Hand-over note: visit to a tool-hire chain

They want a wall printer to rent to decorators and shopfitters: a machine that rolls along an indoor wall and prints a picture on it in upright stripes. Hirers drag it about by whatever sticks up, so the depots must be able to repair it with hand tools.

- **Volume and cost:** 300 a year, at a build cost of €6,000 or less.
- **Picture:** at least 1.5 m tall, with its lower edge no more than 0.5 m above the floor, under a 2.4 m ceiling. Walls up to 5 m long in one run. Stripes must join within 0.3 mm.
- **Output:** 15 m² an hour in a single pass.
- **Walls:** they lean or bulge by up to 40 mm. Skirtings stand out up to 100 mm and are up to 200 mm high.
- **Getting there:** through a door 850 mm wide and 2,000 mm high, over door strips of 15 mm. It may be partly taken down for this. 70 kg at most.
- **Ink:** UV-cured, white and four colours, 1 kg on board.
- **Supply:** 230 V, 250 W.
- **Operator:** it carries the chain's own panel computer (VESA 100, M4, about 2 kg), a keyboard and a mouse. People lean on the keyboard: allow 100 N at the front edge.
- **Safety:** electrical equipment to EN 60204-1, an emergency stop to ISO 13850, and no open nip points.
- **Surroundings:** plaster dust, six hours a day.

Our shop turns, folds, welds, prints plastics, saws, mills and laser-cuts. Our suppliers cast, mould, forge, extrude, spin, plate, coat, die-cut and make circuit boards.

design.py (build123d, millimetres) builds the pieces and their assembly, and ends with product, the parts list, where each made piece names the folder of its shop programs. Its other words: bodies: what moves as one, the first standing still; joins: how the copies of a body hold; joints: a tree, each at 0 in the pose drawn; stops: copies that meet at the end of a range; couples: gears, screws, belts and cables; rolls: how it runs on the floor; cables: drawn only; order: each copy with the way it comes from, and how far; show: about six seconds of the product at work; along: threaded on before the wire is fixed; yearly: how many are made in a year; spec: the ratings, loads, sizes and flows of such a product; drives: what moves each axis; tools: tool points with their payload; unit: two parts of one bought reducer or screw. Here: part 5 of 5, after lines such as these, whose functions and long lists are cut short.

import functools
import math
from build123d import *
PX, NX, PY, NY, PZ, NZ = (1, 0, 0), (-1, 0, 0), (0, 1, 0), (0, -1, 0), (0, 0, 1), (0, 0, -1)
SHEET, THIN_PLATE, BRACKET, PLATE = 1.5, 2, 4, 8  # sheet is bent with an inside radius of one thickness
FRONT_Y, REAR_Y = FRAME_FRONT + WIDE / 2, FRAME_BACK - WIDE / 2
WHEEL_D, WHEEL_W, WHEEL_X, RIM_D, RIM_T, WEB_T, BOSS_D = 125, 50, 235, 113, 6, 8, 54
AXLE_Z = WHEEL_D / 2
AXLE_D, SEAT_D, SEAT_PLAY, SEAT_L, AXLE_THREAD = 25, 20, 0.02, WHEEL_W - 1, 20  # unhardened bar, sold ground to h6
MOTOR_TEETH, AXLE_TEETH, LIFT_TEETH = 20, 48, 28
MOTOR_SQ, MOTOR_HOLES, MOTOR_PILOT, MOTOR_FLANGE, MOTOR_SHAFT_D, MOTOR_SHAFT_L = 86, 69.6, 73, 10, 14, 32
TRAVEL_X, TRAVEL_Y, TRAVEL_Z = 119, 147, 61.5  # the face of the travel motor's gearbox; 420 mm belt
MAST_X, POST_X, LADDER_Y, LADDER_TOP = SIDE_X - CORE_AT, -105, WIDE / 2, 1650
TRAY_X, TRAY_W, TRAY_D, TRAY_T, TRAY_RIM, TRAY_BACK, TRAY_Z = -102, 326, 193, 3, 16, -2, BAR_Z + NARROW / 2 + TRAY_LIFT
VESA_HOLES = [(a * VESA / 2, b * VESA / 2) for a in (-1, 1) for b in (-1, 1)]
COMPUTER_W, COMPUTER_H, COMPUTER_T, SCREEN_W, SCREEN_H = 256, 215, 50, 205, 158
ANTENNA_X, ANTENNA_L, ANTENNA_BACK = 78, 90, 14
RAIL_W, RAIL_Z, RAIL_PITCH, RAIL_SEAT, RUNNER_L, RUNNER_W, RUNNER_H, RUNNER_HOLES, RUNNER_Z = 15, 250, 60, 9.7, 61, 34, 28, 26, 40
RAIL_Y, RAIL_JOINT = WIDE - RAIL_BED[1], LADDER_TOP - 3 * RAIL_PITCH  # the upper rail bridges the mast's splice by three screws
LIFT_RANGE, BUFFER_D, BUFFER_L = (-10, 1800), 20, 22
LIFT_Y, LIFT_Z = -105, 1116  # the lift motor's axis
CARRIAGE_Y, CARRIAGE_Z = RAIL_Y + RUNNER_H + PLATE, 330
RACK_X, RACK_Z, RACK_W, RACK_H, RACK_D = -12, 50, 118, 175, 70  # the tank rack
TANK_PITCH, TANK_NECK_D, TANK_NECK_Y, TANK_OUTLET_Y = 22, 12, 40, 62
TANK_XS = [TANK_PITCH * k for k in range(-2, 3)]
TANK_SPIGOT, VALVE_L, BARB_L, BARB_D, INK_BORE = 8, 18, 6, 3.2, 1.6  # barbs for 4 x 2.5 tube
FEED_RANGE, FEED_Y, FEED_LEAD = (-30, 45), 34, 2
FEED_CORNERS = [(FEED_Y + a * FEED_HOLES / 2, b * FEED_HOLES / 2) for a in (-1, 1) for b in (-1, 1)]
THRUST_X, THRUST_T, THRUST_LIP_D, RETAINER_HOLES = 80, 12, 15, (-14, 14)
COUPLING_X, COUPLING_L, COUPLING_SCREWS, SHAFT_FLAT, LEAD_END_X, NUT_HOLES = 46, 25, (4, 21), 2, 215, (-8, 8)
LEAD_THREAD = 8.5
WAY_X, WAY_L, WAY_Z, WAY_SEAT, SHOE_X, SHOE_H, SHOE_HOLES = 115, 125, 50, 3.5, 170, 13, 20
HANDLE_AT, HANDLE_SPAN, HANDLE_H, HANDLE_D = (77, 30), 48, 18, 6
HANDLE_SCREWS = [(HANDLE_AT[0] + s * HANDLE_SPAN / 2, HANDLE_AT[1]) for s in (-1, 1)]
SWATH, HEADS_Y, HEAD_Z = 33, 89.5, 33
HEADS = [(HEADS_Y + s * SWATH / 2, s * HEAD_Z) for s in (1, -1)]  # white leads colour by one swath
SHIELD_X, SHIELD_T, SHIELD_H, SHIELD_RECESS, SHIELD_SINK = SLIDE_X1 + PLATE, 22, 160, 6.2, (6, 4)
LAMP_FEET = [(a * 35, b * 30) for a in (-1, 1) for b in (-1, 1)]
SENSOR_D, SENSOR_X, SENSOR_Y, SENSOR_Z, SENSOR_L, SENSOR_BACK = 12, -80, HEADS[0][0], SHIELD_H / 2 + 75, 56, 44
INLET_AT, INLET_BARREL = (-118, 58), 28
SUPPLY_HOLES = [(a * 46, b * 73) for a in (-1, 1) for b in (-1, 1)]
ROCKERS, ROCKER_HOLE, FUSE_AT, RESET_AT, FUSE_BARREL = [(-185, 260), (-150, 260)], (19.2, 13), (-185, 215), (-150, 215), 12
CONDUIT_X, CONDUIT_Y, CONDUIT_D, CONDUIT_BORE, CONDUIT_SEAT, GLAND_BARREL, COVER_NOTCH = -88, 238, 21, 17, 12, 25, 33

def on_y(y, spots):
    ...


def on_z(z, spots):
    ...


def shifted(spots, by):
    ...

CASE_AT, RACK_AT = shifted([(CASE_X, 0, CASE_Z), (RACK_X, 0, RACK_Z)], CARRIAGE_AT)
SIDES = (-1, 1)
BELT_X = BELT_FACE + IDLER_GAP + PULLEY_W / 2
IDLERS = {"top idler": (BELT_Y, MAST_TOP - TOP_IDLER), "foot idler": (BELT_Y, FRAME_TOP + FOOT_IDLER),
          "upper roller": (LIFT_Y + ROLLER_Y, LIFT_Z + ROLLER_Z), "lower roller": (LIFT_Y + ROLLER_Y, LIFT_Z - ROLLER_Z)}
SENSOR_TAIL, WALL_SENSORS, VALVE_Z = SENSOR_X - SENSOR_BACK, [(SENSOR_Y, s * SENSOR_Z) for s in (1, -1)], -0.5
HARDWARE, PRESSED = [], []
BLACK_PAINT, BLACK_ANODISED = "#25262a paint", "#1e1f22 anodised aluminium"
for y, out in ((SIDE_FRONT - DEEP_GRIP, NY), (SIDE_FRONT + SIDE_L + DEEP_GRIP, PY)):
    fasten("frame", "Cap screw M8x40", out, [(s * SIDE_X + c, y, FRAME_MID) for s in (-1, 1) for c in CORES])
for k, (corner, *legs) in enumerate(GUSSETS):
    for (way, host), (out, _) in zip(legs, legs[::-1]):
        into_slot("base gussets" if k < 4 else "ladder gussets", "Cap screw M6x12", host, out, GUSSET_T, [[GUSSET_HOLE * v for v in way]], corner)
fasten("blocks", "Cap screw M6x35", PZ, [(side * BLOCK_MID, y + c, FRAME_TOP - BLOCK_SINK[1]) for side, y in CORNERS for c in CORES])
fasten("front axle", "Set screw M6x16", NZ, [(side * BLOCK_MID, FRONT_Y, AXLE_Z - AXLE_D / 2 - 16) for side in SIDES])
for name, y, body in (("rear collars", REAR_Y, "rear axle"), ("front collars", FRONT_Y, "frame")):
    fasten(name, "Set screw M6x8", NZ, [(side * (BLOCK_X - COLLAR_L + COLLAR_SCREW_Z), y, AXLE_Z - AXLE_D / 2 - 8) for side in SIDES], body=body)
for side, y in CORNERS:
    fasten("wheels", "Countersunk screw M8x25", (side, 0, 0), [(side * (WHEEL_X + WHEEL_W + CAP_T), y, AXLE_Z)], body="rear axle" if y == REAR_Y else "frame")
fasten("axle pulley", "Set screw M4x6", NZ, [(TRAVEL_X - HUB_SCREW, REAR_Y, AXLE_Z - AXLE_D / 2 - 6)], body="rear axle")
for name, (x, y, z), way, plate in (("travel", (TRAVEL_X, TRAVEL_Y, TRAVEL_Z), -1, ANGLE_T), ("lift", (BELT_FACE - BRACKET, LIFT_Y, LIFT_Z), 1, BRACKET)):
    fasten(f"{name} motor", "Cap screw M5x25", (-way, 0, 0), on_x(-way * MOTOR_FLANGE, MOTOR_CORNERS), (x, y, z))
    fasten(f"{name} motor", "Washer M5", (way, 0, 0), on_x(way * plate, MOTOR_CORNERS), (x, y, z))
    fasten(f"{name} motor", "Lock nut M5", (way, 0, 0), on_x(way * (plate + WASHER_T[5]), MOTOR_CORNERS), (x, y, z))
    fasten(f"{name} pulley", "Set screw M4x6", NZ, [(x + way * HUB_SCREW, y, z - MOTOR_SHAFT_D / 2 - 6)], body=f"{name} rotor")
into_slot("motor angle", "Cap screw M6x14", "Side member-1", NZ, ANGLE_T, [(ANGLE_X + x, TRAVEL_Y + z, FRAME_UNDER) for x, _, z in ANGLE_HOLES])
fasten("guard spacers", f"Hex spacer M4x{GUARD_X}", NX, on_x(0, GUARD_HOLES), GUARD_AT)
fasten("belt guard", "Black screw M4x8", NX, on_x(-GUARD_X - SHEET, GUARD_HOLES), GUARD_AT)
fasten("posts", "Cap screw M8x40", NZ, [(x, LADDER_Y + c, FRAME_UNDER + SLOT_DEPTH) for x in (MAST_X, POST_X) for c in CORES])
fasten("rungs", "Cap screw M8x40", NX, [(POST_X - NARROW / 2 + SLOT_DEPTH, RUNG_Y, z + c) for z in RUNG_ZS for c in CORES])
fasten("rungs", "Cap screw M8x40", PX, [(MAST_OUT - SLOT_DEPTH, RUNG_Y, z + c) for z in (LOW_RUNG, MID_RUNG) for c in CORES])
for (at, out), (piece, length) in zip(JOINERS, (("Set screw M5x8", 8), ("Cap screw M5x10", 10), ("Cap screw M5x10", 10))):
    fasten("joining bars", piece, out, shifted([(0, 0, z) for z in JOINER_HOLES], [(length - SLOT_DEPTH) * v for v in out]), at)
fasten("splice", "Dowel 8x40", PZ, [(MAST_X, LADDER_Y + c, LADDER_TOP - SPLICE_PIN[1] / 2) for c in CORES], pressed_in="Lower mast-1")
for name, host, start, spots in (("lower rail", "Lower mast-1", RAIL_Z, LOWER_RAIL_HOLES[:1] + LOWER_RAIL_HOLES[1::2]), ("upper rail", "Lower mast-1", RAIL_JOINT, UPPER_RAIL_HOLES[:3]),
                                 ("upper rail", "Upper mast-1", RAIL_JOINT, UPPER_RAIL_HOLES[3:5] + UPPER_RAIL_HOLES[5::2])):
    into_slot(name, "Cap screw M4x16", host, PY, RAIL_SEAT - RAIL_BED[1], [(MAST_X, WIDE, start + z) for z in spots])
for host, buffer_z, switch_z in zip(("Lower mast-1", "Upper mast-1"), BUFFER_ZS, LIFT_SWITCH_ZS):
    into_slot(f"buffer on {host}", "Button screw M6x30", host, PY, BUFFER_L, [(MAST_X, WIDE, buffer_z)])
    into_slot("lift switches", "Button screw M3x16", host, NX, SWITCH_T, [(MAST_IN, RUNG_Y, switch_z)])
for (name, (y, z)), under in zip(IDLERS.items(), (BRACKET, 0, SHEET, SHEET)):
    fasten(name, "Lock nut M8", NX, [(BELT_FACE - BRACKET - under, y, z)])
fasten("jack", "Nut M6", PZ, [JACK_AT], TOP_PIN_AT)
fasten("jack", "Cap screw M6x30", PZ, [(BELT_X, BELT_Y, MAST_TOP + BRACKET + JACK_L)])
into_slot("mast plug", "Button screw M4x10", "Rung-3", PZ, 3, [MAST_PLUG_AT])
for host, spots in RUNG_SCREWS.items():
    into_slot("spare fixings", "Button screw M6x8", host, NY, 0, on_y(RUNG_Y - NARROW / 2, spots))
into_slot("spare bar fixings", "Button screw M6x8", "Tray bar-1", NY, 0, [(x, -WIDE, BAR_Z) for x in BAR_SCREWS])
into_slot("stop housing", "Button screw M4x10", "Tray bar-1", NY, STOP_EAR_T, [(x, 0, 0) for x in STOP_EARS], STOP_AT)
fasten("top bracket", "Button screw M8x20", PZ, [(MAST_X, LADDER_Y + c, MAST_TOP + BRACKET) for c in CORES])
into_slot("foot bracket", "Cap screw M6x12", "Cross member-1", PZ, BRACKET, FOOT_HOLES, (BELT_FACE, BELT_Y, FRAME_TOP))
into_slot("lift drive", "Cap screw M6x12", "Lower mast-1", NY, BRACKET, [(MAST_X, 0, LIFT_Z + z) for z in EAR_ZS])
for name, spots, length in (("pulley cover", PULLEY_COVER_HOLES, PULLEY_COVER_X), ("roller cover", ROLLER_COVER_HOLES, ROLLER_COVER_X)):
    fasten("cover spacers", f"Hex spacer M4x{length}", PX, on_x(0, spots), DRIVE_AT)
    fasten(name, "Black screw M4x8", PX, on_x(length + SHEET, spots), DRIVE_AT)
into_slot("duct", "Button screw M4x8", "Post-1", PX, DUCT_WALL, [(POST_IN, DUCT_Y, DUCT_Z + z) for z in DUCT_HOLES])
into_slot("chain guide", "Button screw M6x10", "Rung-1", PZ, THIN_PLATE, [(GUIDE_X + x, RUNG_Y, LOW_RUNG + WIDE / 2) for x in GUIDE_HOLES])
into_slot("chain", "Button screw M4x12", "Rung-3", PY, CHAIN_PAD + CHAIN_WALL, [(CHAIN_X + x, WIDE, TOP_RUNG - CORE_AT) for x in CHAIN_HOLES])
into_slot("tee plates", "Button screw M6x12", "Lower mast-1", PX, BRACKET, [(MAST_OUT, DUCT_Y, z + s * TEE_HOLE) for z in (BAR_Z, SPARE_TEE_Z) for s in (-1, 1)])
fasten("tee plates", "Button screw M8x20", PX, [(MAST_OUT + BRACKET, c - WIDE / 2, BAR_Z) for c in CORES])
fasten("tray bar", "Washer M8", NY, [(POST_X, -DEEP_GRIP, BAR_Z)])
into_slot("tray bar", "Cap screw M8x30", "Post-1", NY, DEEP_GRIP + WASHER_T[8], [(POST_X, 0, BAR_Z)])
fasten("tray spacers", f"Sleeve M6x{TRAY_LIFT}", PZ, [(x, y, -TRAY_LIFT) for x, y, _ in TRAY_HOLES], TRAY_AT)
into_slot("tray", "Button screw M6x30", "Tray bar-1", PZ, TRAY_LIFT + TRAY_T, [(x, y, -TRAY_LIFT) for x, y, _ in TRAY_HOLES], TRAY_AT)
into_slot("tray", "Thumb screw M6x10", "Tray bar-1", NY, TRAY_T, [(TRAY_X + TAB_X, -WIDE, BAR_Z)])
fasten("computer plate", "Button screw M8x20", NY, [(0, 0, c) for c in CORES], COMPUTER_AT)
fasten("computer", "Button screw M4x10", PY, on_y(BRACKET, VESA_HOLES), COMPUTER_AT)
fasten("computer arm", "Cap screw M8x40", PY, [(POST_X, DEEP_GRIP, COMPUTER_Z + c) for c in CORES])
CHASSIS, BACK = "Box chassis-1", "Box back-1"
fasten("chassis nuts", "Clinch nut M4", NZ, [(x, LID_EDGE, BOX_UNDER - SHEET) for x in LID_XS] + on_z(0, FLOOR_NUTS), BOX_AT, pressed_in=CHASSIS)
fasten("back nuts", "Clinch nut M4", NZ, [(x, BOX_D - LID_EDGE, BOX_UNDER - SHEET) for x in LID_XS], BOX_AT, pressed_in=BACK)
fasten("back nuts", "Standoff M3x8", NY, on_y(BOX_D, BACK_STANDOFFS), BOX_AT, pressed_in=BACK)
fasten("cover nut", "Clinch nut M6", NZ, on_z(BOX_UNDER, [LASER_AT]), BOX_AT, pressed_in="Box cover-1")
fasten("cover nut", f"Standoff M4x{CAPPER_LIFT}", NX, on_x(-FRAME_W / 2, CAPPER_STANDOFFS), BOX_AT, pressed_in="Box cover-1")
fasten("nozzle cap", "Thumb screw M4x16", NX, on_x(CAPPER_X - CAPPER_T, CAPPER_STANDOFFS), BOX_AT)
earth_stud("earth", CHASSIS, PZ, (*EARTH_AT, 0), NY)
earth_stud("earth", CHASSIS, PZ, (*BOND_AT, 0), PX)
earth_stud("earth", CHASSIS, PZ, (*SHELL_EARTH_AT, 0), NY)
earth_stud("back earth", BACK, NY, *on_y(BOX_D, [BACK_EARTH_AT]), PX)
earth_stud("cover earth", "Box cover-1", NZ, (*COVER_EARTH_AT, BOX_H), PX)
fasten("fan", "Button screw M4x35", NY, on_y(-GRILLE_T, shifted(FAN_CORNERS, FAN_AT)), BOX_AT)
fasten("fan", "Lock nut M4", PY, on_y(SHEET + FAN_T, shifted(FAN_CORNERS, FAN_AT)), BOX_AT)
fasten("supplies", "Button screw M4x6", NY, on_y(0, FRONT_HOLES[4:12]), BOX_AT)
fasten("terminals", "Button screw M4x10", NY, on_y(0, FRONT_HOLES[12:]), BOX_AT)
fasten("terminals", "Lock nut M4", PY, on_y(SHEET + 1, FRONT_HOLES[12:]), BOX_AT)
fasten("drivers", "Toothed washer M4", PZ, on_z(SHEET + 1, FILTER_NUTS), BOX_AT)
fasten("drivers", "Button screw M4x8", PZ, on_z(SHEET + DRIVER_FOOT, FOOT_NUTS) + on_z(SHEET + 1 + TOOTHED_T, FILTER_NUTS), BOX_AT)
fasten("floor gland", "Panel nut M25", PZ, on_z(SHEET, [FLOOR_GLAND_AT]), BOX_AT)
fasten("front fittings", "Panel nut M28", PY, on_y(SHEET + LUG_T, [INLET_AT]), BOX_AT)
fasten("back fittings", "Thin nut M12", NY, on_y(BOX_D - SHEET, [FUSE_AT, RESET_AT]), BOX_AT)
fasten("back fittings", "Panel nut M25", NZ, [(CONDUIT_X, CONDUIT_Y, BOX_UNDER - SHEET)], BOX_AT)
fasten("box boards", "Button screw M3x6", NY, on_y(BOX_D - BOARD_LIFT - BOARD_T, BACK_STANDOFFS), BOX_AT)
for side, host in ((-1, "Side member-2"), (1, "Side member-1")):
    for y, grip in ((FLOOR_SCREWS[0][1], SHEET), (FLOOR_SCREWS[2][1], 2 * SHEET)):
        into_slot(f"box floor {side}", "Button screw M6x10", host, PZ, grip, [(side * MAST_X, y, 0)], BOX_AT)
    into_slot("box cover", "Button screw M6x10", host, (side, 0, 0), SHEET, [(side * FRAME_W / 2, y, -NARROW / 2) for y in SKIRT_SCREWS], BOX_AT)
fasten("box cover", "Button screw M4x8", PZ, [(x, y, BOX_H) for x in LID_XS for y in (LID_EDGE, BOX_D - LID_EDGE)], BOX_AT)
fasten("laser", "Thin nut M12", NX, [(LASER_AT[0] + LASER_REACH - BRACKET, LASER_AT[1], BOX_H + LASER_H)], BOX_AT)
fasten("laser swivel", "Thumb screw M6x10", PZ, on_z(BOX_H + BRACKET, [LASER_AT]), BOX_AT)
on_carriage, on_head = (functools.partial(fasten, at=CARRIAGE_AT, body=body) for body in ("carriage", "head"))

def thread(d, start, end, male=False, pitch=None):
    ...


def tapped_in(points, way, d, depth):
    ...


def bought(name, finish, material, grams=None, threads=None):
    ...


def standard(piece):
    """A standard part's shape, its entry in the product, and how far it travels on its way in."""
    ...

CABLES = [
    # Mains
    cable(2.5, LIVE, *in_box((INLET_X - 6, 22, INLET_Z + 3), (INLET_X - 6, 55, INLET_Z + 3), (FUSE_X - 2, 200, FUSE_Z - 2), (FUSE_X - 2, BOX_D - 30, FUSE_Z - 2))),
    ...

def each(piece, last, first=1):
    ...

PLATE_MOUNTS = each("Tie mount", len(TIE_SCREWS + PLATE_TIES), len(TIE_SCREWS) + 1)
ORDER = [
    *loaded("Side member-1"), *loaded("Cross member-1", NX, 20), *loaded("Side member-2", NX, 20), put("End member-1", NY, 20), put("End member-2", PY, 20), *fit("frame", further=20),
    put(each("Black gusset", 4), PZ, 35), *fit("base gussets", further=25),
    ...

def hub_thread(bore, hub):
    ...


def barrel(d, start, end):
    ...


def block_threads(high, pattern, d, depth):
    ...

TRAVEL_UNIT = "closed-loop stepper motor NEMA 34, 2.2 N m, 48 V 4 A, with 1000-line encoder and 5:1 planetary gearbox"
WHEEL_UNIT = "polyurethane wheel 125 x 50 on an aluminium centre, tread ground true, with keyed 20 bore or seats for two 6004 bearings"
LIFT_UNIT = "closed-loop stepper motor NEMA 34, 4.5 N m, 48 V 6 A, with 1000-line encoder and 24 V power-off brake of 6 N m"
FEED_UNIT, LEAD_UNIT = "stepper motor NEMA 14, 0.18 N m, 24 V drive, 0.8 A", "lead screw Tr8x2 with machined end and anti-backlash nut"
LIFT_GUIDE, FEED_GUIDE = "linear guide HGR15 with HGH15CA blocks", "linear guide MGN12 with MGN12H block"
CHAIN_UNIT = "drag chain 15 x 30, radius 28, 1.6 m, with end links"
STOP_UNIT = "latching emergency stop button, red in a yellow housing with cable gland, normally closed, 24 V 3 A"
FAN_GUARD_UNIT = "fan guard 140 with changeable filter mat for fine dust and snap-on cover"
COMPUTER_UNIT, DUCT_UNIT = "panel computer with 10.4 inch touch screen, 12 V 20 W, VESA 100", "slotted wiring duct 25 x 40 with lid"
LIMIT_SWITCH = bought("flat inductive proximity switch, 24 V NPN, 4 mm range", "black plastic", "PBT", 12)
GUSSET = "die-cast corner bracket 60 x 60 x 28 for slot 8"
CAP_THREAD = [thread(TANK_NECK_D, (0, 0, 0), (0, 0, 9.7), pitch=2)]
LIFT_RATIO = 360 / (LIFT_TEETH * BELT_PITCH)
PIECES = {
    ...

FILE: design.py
    **{f"{name} bearing {ring} ring": {"bought": f"BEARING {size}"} for name, size in (("Axle", 6005), ("Wheel", 6004), ("Idler", 608), ("Thrust", 626)) for ring in ("inner", "outer")},
    **{item["piece"]: standard(item["piece"])[1] for item in HARDWARE},
    "Black gusset": bought(GUSSET, BLACK_PAINT, "aluminium"),
    "Bright gusset": bought(GUSSET + ", bare", "aluminium", "aluminium"),
    "Drive hub": bought(WHEEL_UNIT, BLACK_PAINT, "aluminium"),
    "Front hub": bought(WHEEL_UNIT, BLACK_PAINT, "aluminium"),
    "Tyre": bought(WHEEL_UNIT, "#c8202f plastic", "TPU"),
    "Wheel key": bought("parallel key DIN 6885 A 6 x 6 x 32", "steel", "steel"),
    "Pulley key": bought("parallel key DIN 6885 A 8 x 7 x 22", "steel", "steel"),
    "Axle pulley": bought(f"timing pulley HTD 5M, {AXLE_TEETH} teeth, bore 25 with keyway", "aluminium", "aluminium", threads=hub_thread(AXLE_D, 40)),
    "Travel pulley": bought(f"timing pulley HTD 5M, {MOTOR_TEETH} teeth, bore 14 with keyway", "steel", "steel", threads=hub_thread(MOTOR_SHAFT_D, 26)),
    "Lift pulley": bought(f"timing pulley HTD 5M, {LIFT_TEETH} teeth, bore 14 with keyway", "aluminium", "aluminium", threads=hub_thread(MOTOR_SHAFT_D, 28)),
    "Idler pulley": bought(f"timing idler HTD 5M, {LIFT_TEETH} teeth, with two 22 mm bearing seats", "aluminium", "aluminium"),
    "Travel belt": bought("timing belt HTD 420-5M-15", "black rubber", "rubber", 23),
    "Lift belt": bought("open timing belt HTD 5M-15, polyurethane with steel cords, 4.6 m", "black rubber", "rubber", 290),
    "Travel motor": bought(TRAVEL_UNIT, BLACK_PAINT, "steel", 3000),
    "Travel rotor": bought(TRAVEL_UNIT, "steel", "steel", 1000),
    "Lift motor": bought(LIFT_UNIT, BLACK_PAINT, "steel", 2600),
    "Lift rotor": bought(LIFT_UNIT, "steel", "steel", 700),
    "Feed motor": bought(FEED_UNIT, BLACK_PAINT, "steel", 140, tapped_in(on_z(0, shifted(FEED_CORNERS, (-FEED_Y, 0))), NZ, 3, 5)),
    "Feed rotor": bought(FEED_UNIT, "steel", "steel", 40),
    "Coupling": bought("beam coupling 19 x 25, bores 5", "aluminium", "aluminium", threads=tapped_in([(0, -2.5, z) for z in COUPLING_SCREWS], NY, 4, 7)),
    "Lead screw": bought(LEAD_UNIT, "stainless steel", "stainless steel", threads=[thread(6, (0, 0, -LEAD_THREAD), (0, 0, 0), True)]),
    "Lead nut": bought(LEAD_UNIT, "black plastic", "acetal"),
    "Lower rail": bought(LIFT_GUIDE, "steel", "steel", 1770),
    "Upper rail": bought(LIFT_GUIDE, "steel", "steel", 1060),
    "Lift block": bought(LIFT_GUIDE, "steel", "steel", 180, block_threads(RUNNER_H, RUNNER_HOLES, 4, 5)),
    "Feed rail": bought(FEED_GUIDE, "steel", "steel", 81),
    "Feed block": bought(FEED_GUIDE, "steel", "steel", 54, block_threads(SHOE_H, SHOE_HOLES, 3, 3.5)),
    "Buffer": bought("rubber buffer 20 x 22, bonded on a steel bush for M6", "black rubber", "rubber", 19),
    "Lift switch": LIMIT_SWITCH,
    "Feed switch": LIMIT_SWITCH,
    "Mast plug": bought("cable plug and socket M8, 3 poles, in a screw-on holder", "black plastic", "PA6", 14),
    "Handle": bought("bow handle, 6 mm rod, with two M3 threads", "chrome", "steel", threads=tapped_in([(x - HANDLE_AT[0], 0, 0) for x, _ in HANDLE_SCREWS], PZ, 3, 7)),
    "Duct tie": bought("cable tie 4.6 x 150", "white plastic", "PA6"),
    "Chain tie": bought("cable tie 4.6 x 200", "white plastic", "PA6"),
    "Duct": bought(DUCT_UNIT, "#b4c0d2 plastic", "PVC"),
    "Duct lid": bought(DUCT_UNIT, "#b4c0d2 plastic", "PVC"),
    "Conduit": bought("flexible cable conduit 21 x 17", "black plastic", "PA6"),
    "Conduit gland": bought("flush push-in conduit fitting M25 for 21 mm conduit", "black plastic", "PA6", threads=[barrel(GLAND_BARREL, 0, -CONDUIT_SEAT)]),
    "Floor gland": bought("cable gland M25 with strain relief and a three-hole insert", "black plastic", "PA6", threads=[barrel(GLAND_BARREL, 0, 10)]),
    "Lid grommet": bought("rubber grommet for a 10 mm hole", "black rubber", "rubber"),
    "Back grommet": bought("rubber grommet for a 10 mm hole", "black rubber", "rubber"),
    "Drag chain run": bought(CHAIN_UNIT, "black plastic", "PA6", 490),
    "Drag chain loop": bought(CHAIN_UNIT, "black plastic", "PA6", 70),
    "Computer": bought(COMPUTER_UNIT, BLACK_PAINT, "aluminium", 1700, tapped_in(on_y(0, VESA_HOLES), NY, 4, 8) + tapped_in([(s * ANTENNA_X, -ANTENNA_BACK, COMPUTER_H / 2 - 2) for s in (-1, 1)], NZ, 6, 7)),
    "Screen": bought(COMPUTER_UNIT, "#2f8fdc plastic", "glass", 160),
    "Antenna": bought("wireless antenna 2.4 GHz, screw-in", "black plastic", "ABS", 8, [barrel(6, 0, -6)]),
    "Keyboard": bought("compact wireless keyboard", "black plastic", "ABS", 300),
    "Mouse": bought("wireless mouse", "black plastic", "ABS", 80),
    "Fan": bought("fan 140 x 25, 24 V 3 W", "black plastic", "PBT", 160),
    "Fan guard": bought(FAN_GUARD_UNIT, "black plastic", "ABS", 25),
    "Filter mat": bought(FAN_GUARD_UNIT, "black rubber", "foam", 5),
    "Filter cover": bought(FAN_GUARD_UNIT, "black plastic", "ABS", 25),
    "Stop housing": bought(STOP_UNIT, "#f2c01e plastic", "PA6", 110),
    "Stop button": bought(STOP_UNIT, "#c8202f plastic", "PA6", 45),
    "Mains socket": bought("round panel connector 28 mm, 3 poles, 250 V 16 A", "chrome", "zinc", 70, [barrel(INLET_BARREL, 0, -14), barrel(INLET_BARREL, 4, 18)]),
    "Mains plug": bought("round cable plug 28 mm with cord clamp, 3 poles, 250 V 16 A", "chrome", "zinc", 80, [thread(INLET_BARREL, (0, 0, 6), (0, 0, 18), pitch=1)]),
    "Fuse holder": bought("panel fuse holder with 5 x 20 fuse, 250 V T4 A", "black plastic", "PBT", 8, [barrel(FUSE_BARREL, 0, -14)]),
    "Reset button": bought("push button 12 mm, momentary, normally open, 24 V 2 A", "#2456b0 plastic", "PBT", 8, [barrel(FUSE_BARREL, 0, -14)]),
    "Earth tag": bought("serrated earthing washer with solder tag, for 28 mm", "brass", "brass"),
    "Contactor": bought("mini contactor, 3 poles, 230 V 9 A, with a normally closed mirror contact and a suppressed 24 V 2 W coil", "grey plastic", "PA6", 220),
    "Brake chopper": bought("brake chopper with its resistor, for a 48 V rail, clamps at 53 V, 100 W", "aluminium", "aluminium", 240),
    "Mains switch": {"bought": "SWITCH rocker", "finish": "red plastic"},
    "Computer switch": {"bought": "SWITCH rocker", "finish": "black plastic"},
    "Logic supply": bought("enclosed power supply, 100 to 240 V in, 24 V 200 W out", "aluminium", "aluminium", 700, tapped_in(on_y(0, SUPPLY_HOLES), PY, 4, 6)),
    "Motor supply": bought("enclosed power supply, 100 to 240 V in, 48 V 350 W out", "aluminium", "aluminium", 800, tapped_in(on_y(0, SUPPLY_HOLES), PY, 4, 6)),
    "Terminal rail": bought("terminal strip, twelve ways on a carrier, 250 V 20 A", "grey plastic", "PA6", 110),
    "Stepper driver": bought("closed-loop stepper driver, 48 V, 8 A peak, with enable input and encoder output", "black plastic", "aluminium", 570),
    "Mains filter": bought("mains filter 250 V 6 A", "zinc steel", "steel", 110),
    "Printer board": bought("printer main board for two piezo heads, Ethernet, 24 V 8 W", "green plastic", "FR4", 110),
    "Head board": bought("head driver board for two piezo heads, 24 V 12 W", "green plastic", "FR4", 60),
    "Cross laser": bought("cross-line laser pointer M12, class 2, 5 V 0.1 W", "chrome", "aluminium", 18, [barrel(SENSOR_D, 0, -16)]),
    "Ink tank": bought("ink tank 200 ml, dark amber against UV light", "#3a2812 plastic", "HDPE", threads=[thread(TANK_NECK_D, (0, TANK_NECK_Y, RACK_H), (0, TANK_NECK_Y, RACK_H + 10.2), True, 2),
                       thread(6, (0, TANK_OUTLET_Y, 0), (0, TANK_OUTLET_Y, SHEET - TANK_SPIGOT), True)]),
    "Ink valve": bought("ink stopcock, M6 to a barb for 4 x 2.5 tube", "black plastic", "PP", 3, tapped_in([(0, 0, 0)], NZ, 6, TANK_SPIGOT - SHEET)),
    "Tank cap": bought("vented tank cap", "black plastic", "PP", threads=CAP_THREAD),
    "Stirrer": bought("white-ink stirrer in a vented tank cap, 24 V 1 W", "grey plastic", "PP", 35, CAP_THREAD),
    "Print head": bought("piezo print head, four channels, 33 mm swath", "#cfcdc2 plastic", "PPS", 90),
    "Damper": bought("self-sealing ink damper with filter and pressure valve", "black plastic", "PP", 6),
    "Manifold": bought("ink manifold, one inlet and four push-on outlets", "black plastic", "PP", 4),
    "Capping cup": bought("capping top for the print head, self-adhesive, with Luer suction port", "black rubber", "rubber EPDM", 8),
    "Wall sensor": bought("laser distance sensor M12, 200 to 600 mm, 24 V 0.5 W", "chrome", "brass", 25, [barrel(SENSOR_D, 6, SENSOR_L)]),
    "Tie mount": bought("cable tie mount with M4 insert", "black plastic", "PA6", threads=tapped_in([(0, 0, 0)], PZ, 4, 5)),
    "Curing lamp": bought("LED curing lamp 395 nm, 24 V 80 W, with its own fan and thermal cut-out", "#3a3d44 paint", "aluminium", 480, tapped_in(on_z(0, LAMP_FEET), PZ, 4, 8)),
}


FRONT_WHEELS = ("left wheel", "right wheel")
IDLER_WHEELS = dict(zip(IDLERS, each("Idler pulley", 2) + each("Roller", 2)))
BODIES = {
    "frame": [],
    **{name: [f"Front hub-{k}", f"Tyre-{k}", *each("Wheel bearing outer ring", 2 * k, 2 * k - 1)] for k, name in enumerate(FRONT_WHEELS, 1)},
    "rear axle": ["Drive axle-1", "Pulley key-1", "Axle pulley-1", *[name for piece in ("Axle bearing inner ring", "Collar", "Wheel key", "Drive hub") for name in each(piece, 2)], *each("Tyre", 4, 3), *each("Wheel cap", 4, 3)],
    "travel rotor": ["Travel rotor-1", "Travel pulley-1"],
    "lift rotor": ["Lift rotor-1", "Lift pulley-1"],
    **{name: [wheel, *each("Idler bearing outer ring", 2 * k, 2 * k - 1)] for k, (name, wheel) in enumerate(IDLER_WHEELS.items(), 1)},
    "carriage": ["Carriage plate-1", *each("Lift block", 2), "Belt block-1", "Belt clamp-1", "Chain block-1", "Drag chain loop-1", "Board housing-1", "Board lid-1", "Carriage board-1", "Head board-1", "Tank rack-1", "Tank lid-1",
                 *each("Ink tank", 5), *each("Tank cap", 4), "Stirrer-1", "Feed motor stand-1", "Feed motor-1", "Thrust stand-1", "Thrust bearing outer ring-1", "Bearing retainer-1", *each("Feed rail", 2), *each("Feed switch", 2),
                 *PLATE_MOUNTS, "Handle-1", *each("Ink valve", 5), *each("Sensor bracket", 2), *each("Wall sensor", 2)],
    "feed screw": ["Feed rotor-1", "Coupling-1", "Lead screw-1", "Thrust bearing inner ring-1"],
    "head": ["Slide plate-1", *each("Feed block", 2), "End plate-1", "Lead nut-1", "Head plate-1", "Head shield-1", "Head cover-1", *each("Print head", 2), *each("Damper", 8), "Manifold-1", *each("Head gasket", 2), *each("Tie mount", 2), "Curing lamp-1"],
}


def hinge(body, at, on="frame"):
    return {"name": body, "type": "hinge", "on": on, "moves": body, "at": at, "axis": PX}


product = {
    "name": "Vertical wall printer",
    "yearly": 300,
    "pieces": PIECES,
    "bodies": {body: names + [item["copy"] for item in HARDWARE if item["body"] == body != "frame"] for body, names in BODIES.items()},
    "joins": [
        *PRESSED,
        *[[f"Axle bearing outer ring-{k}", f"Bearing block-{k}", "press"] for k in (1, 2)],
        *[[ring, BODIES[name][0], "press"] for name in FRONT_WHEELS for ring in BODIES[name][2:]],
        *[[ring, wheel, "press"] for name, wheel in IDLER_WHEELS.items() for ring in BODIES[name][1:]],
        # Dampers and manifold are pushed on by hand over their own O-rings, and the conduit into its fitting's claws
        *[[name, f"Print head-{1 + k // 4}", "press"] for k, name in enumerate(each("Damper", 8))],
        *[["Manifold-1", name, "press"] for name in each("Damper", 4)], ["Conduit-1", "Conduit gland-1", "press"],
        ["Screen-1", "Computer-1", "glue"], ["Duct lid-1", "Duct-1", "snap"], ["Lid grommet-1", "Box cover-1", "snap"], ["Back grommet-1", BACK, "snap"],
        ["Stop button-1", "Stop housing-1", "snap"], ["Filter cover-1", "Fan guard-1", "snap"], ["Mains switch-1", BACK, "snap"], ["Computer switch-1", BACK, "snap"],
        ["Keyboard-1", "Tray-1", "rests"], ["Mouse-1", "Tray-1", "rests"],
        *[[cup, "Nozzle cap-1", "glue"] for cup in each("Capping cup", 2)], *[[tie, "Duct-1", "tie"] for tie in each("Duct tie", 2)], ["Chain tie-1", "Drag chain run-1", "tie"],
    ],
    "joints": [
        *[hinge(name, (s * (WHEEL_X + WHEEL_W / 2), FRONT_Y, AXLE_Z)) for name, s in zip(FRONT_WHEELS, SIDES)],
        hinge("rear axle", (0, REAR_Y, AXLE_Z)), hinge("travel rotor", (TRAVEL_X, TRAVEL_Y, TRAVEL_Z)),
        {"name": "lift", "type": "slide", "on": "frame", "moves": "carriage", "at": (MAST_X, RAIL_Y + RAIL_W / 2, CARRIAGE_Z), "axis": PZ, "range": LIFT_RANGE},
        hinge("lift rotor", (BELT_X, LIFT_Y, LIFT_Z)), *[hinge(name, (BELT_X, y, z)) for name, (y, z) in IDLERS.items()],
        {"name": "feed", "type": "slide", "on": "carriage", "moves": "head", "at": (MAST_X + SHOE_X, CARRIAGE_Y + 4, CARRIAGE_Z), "axis": PX, "range": FEED_RANGE},
        hinge("feed screw", (MAST_X + THRUST_X, CARRIAGE_Y + FEED_Y, CARRIAGE_Z), "carriage"),
    ],
    "stops": [*[{"joint": "lift", "at": end, "between": [f"Lift block-{k}", f"Buffer-{k}"]} for k, end in enumerate(LIFT_RANGE, 1)],
              *[{"joint": "feed", "at": end, "between": ["Slide plate-1", "Dowel 6x28-1"]} for end in FEED_RANGE]],
    "couples": [
        {"follows": "travel rotor", "drive": "rear axle", "between": ["Travel pulley-1", "Axle pulley-1"], "belt": "Travel belt-1"},
        {"follows": "lift rotor", "drive": "lift", "ratio": LIFT_RATIO, "between": ["Lift pulley-1", "Belt clamp-1"], "belt": "Lift belt-1"},
        *[{"follows": name, "drive": "lift rotor", "between": [wheel, "Lift pulley-1"], "belt": "Lift belt-1", "crossed": "roller" in name} for name, wheel in IDLER_WHEELS.items()],
        {"follows": "feed screw", "drive": "feed", "ratio": -360 / FEED_LEAD, "between": ["Lead screw-1", "Lead nut-1"], "unit": True},
    ],
    "rolls": {"along": PY, "wheels": [["left wheel", "Tyre-1"], ["right wheel", "Tyre-2"], ["rear axle", "Tyre-3"], ["rear axle", "Tyre-4"]], "driven_by": "rear axle"},
    "drives": [
        {"joint": "rear axle", "by": ["Travel motor-1", "Travel rotor-1"], "rated": 12, "peak": 20, "speed": 92},
        {"joint": "lift", "by": ["Lift motor-1", "Lift rotor-1"], "rated": 130, "peak": 200, "speed": 500, "brake": True},
        {"joint": "feed", "by": ["Feed motor-1", "Feed rotor-1"], "rated": 90, "peak": 170, "speed": 20},
    ],
    # The payload is the ink, which is carried in the tanks on the carriage and not at the head
    "tools": [{"on": "Print head-1", "at": (MAST_X + SHIELD_X + SHIELD_T, CARRIAGE_Y + HEADS[0][0], CARRIAGE_Z + HEADS[0][1]), "payload_kg": 1}],
    "cables": CABLES,
    "order": ORDER,
    # It rolls up, and rises with the heads drawn back while the upper sensor reads the wall. It prints only on the way down, when the lamp trails the heads.
    # At the bottom, where the mast doesn't sway, it draws the heads back and steps on by one swath.
    "show": [{"move": {"rear axle": -90}, "seconds": 1}, {"move": {"lift": 1000}, "seconds": 2}, {"move": {"feed": 20}, "seconds": 1}, {"move": {"lift": 0, "feed": 16}, "seconds": 2},
             {"move": {"rear axle": -90 - round(math.degrees(SWATH / AXLE_Z), 2), "feed": 0}, "seconds": 0.8}],
    "spec": {"grams": 55000, "volts": 230, "watts": 250, "mates": [["Computer plate-1", "VESA 100"]],
             "flows": [{"of": "ink", "bar": 0.03, "in": shifted([(TANK_XS[0], TANK_NECK_Y, RACK_H)], RACK_AT)[0],
                        "out": shifted([(TANK_XS[0], TANK_OUTLET_Y, VALVE_Z - VALVE_L - BARB_L / 2)], RACK_AT)[0], "bore": INK_BORE}],
             "loads": [{"on": "Tray-1", "newtons": 100, "way": NZ, "at": (TRAY_X, TRAY_BACK - TRAY_D + TRAY_RIM, TRAY_Z + TRAY_T)}]},  # hands leaning on the keyboard
}
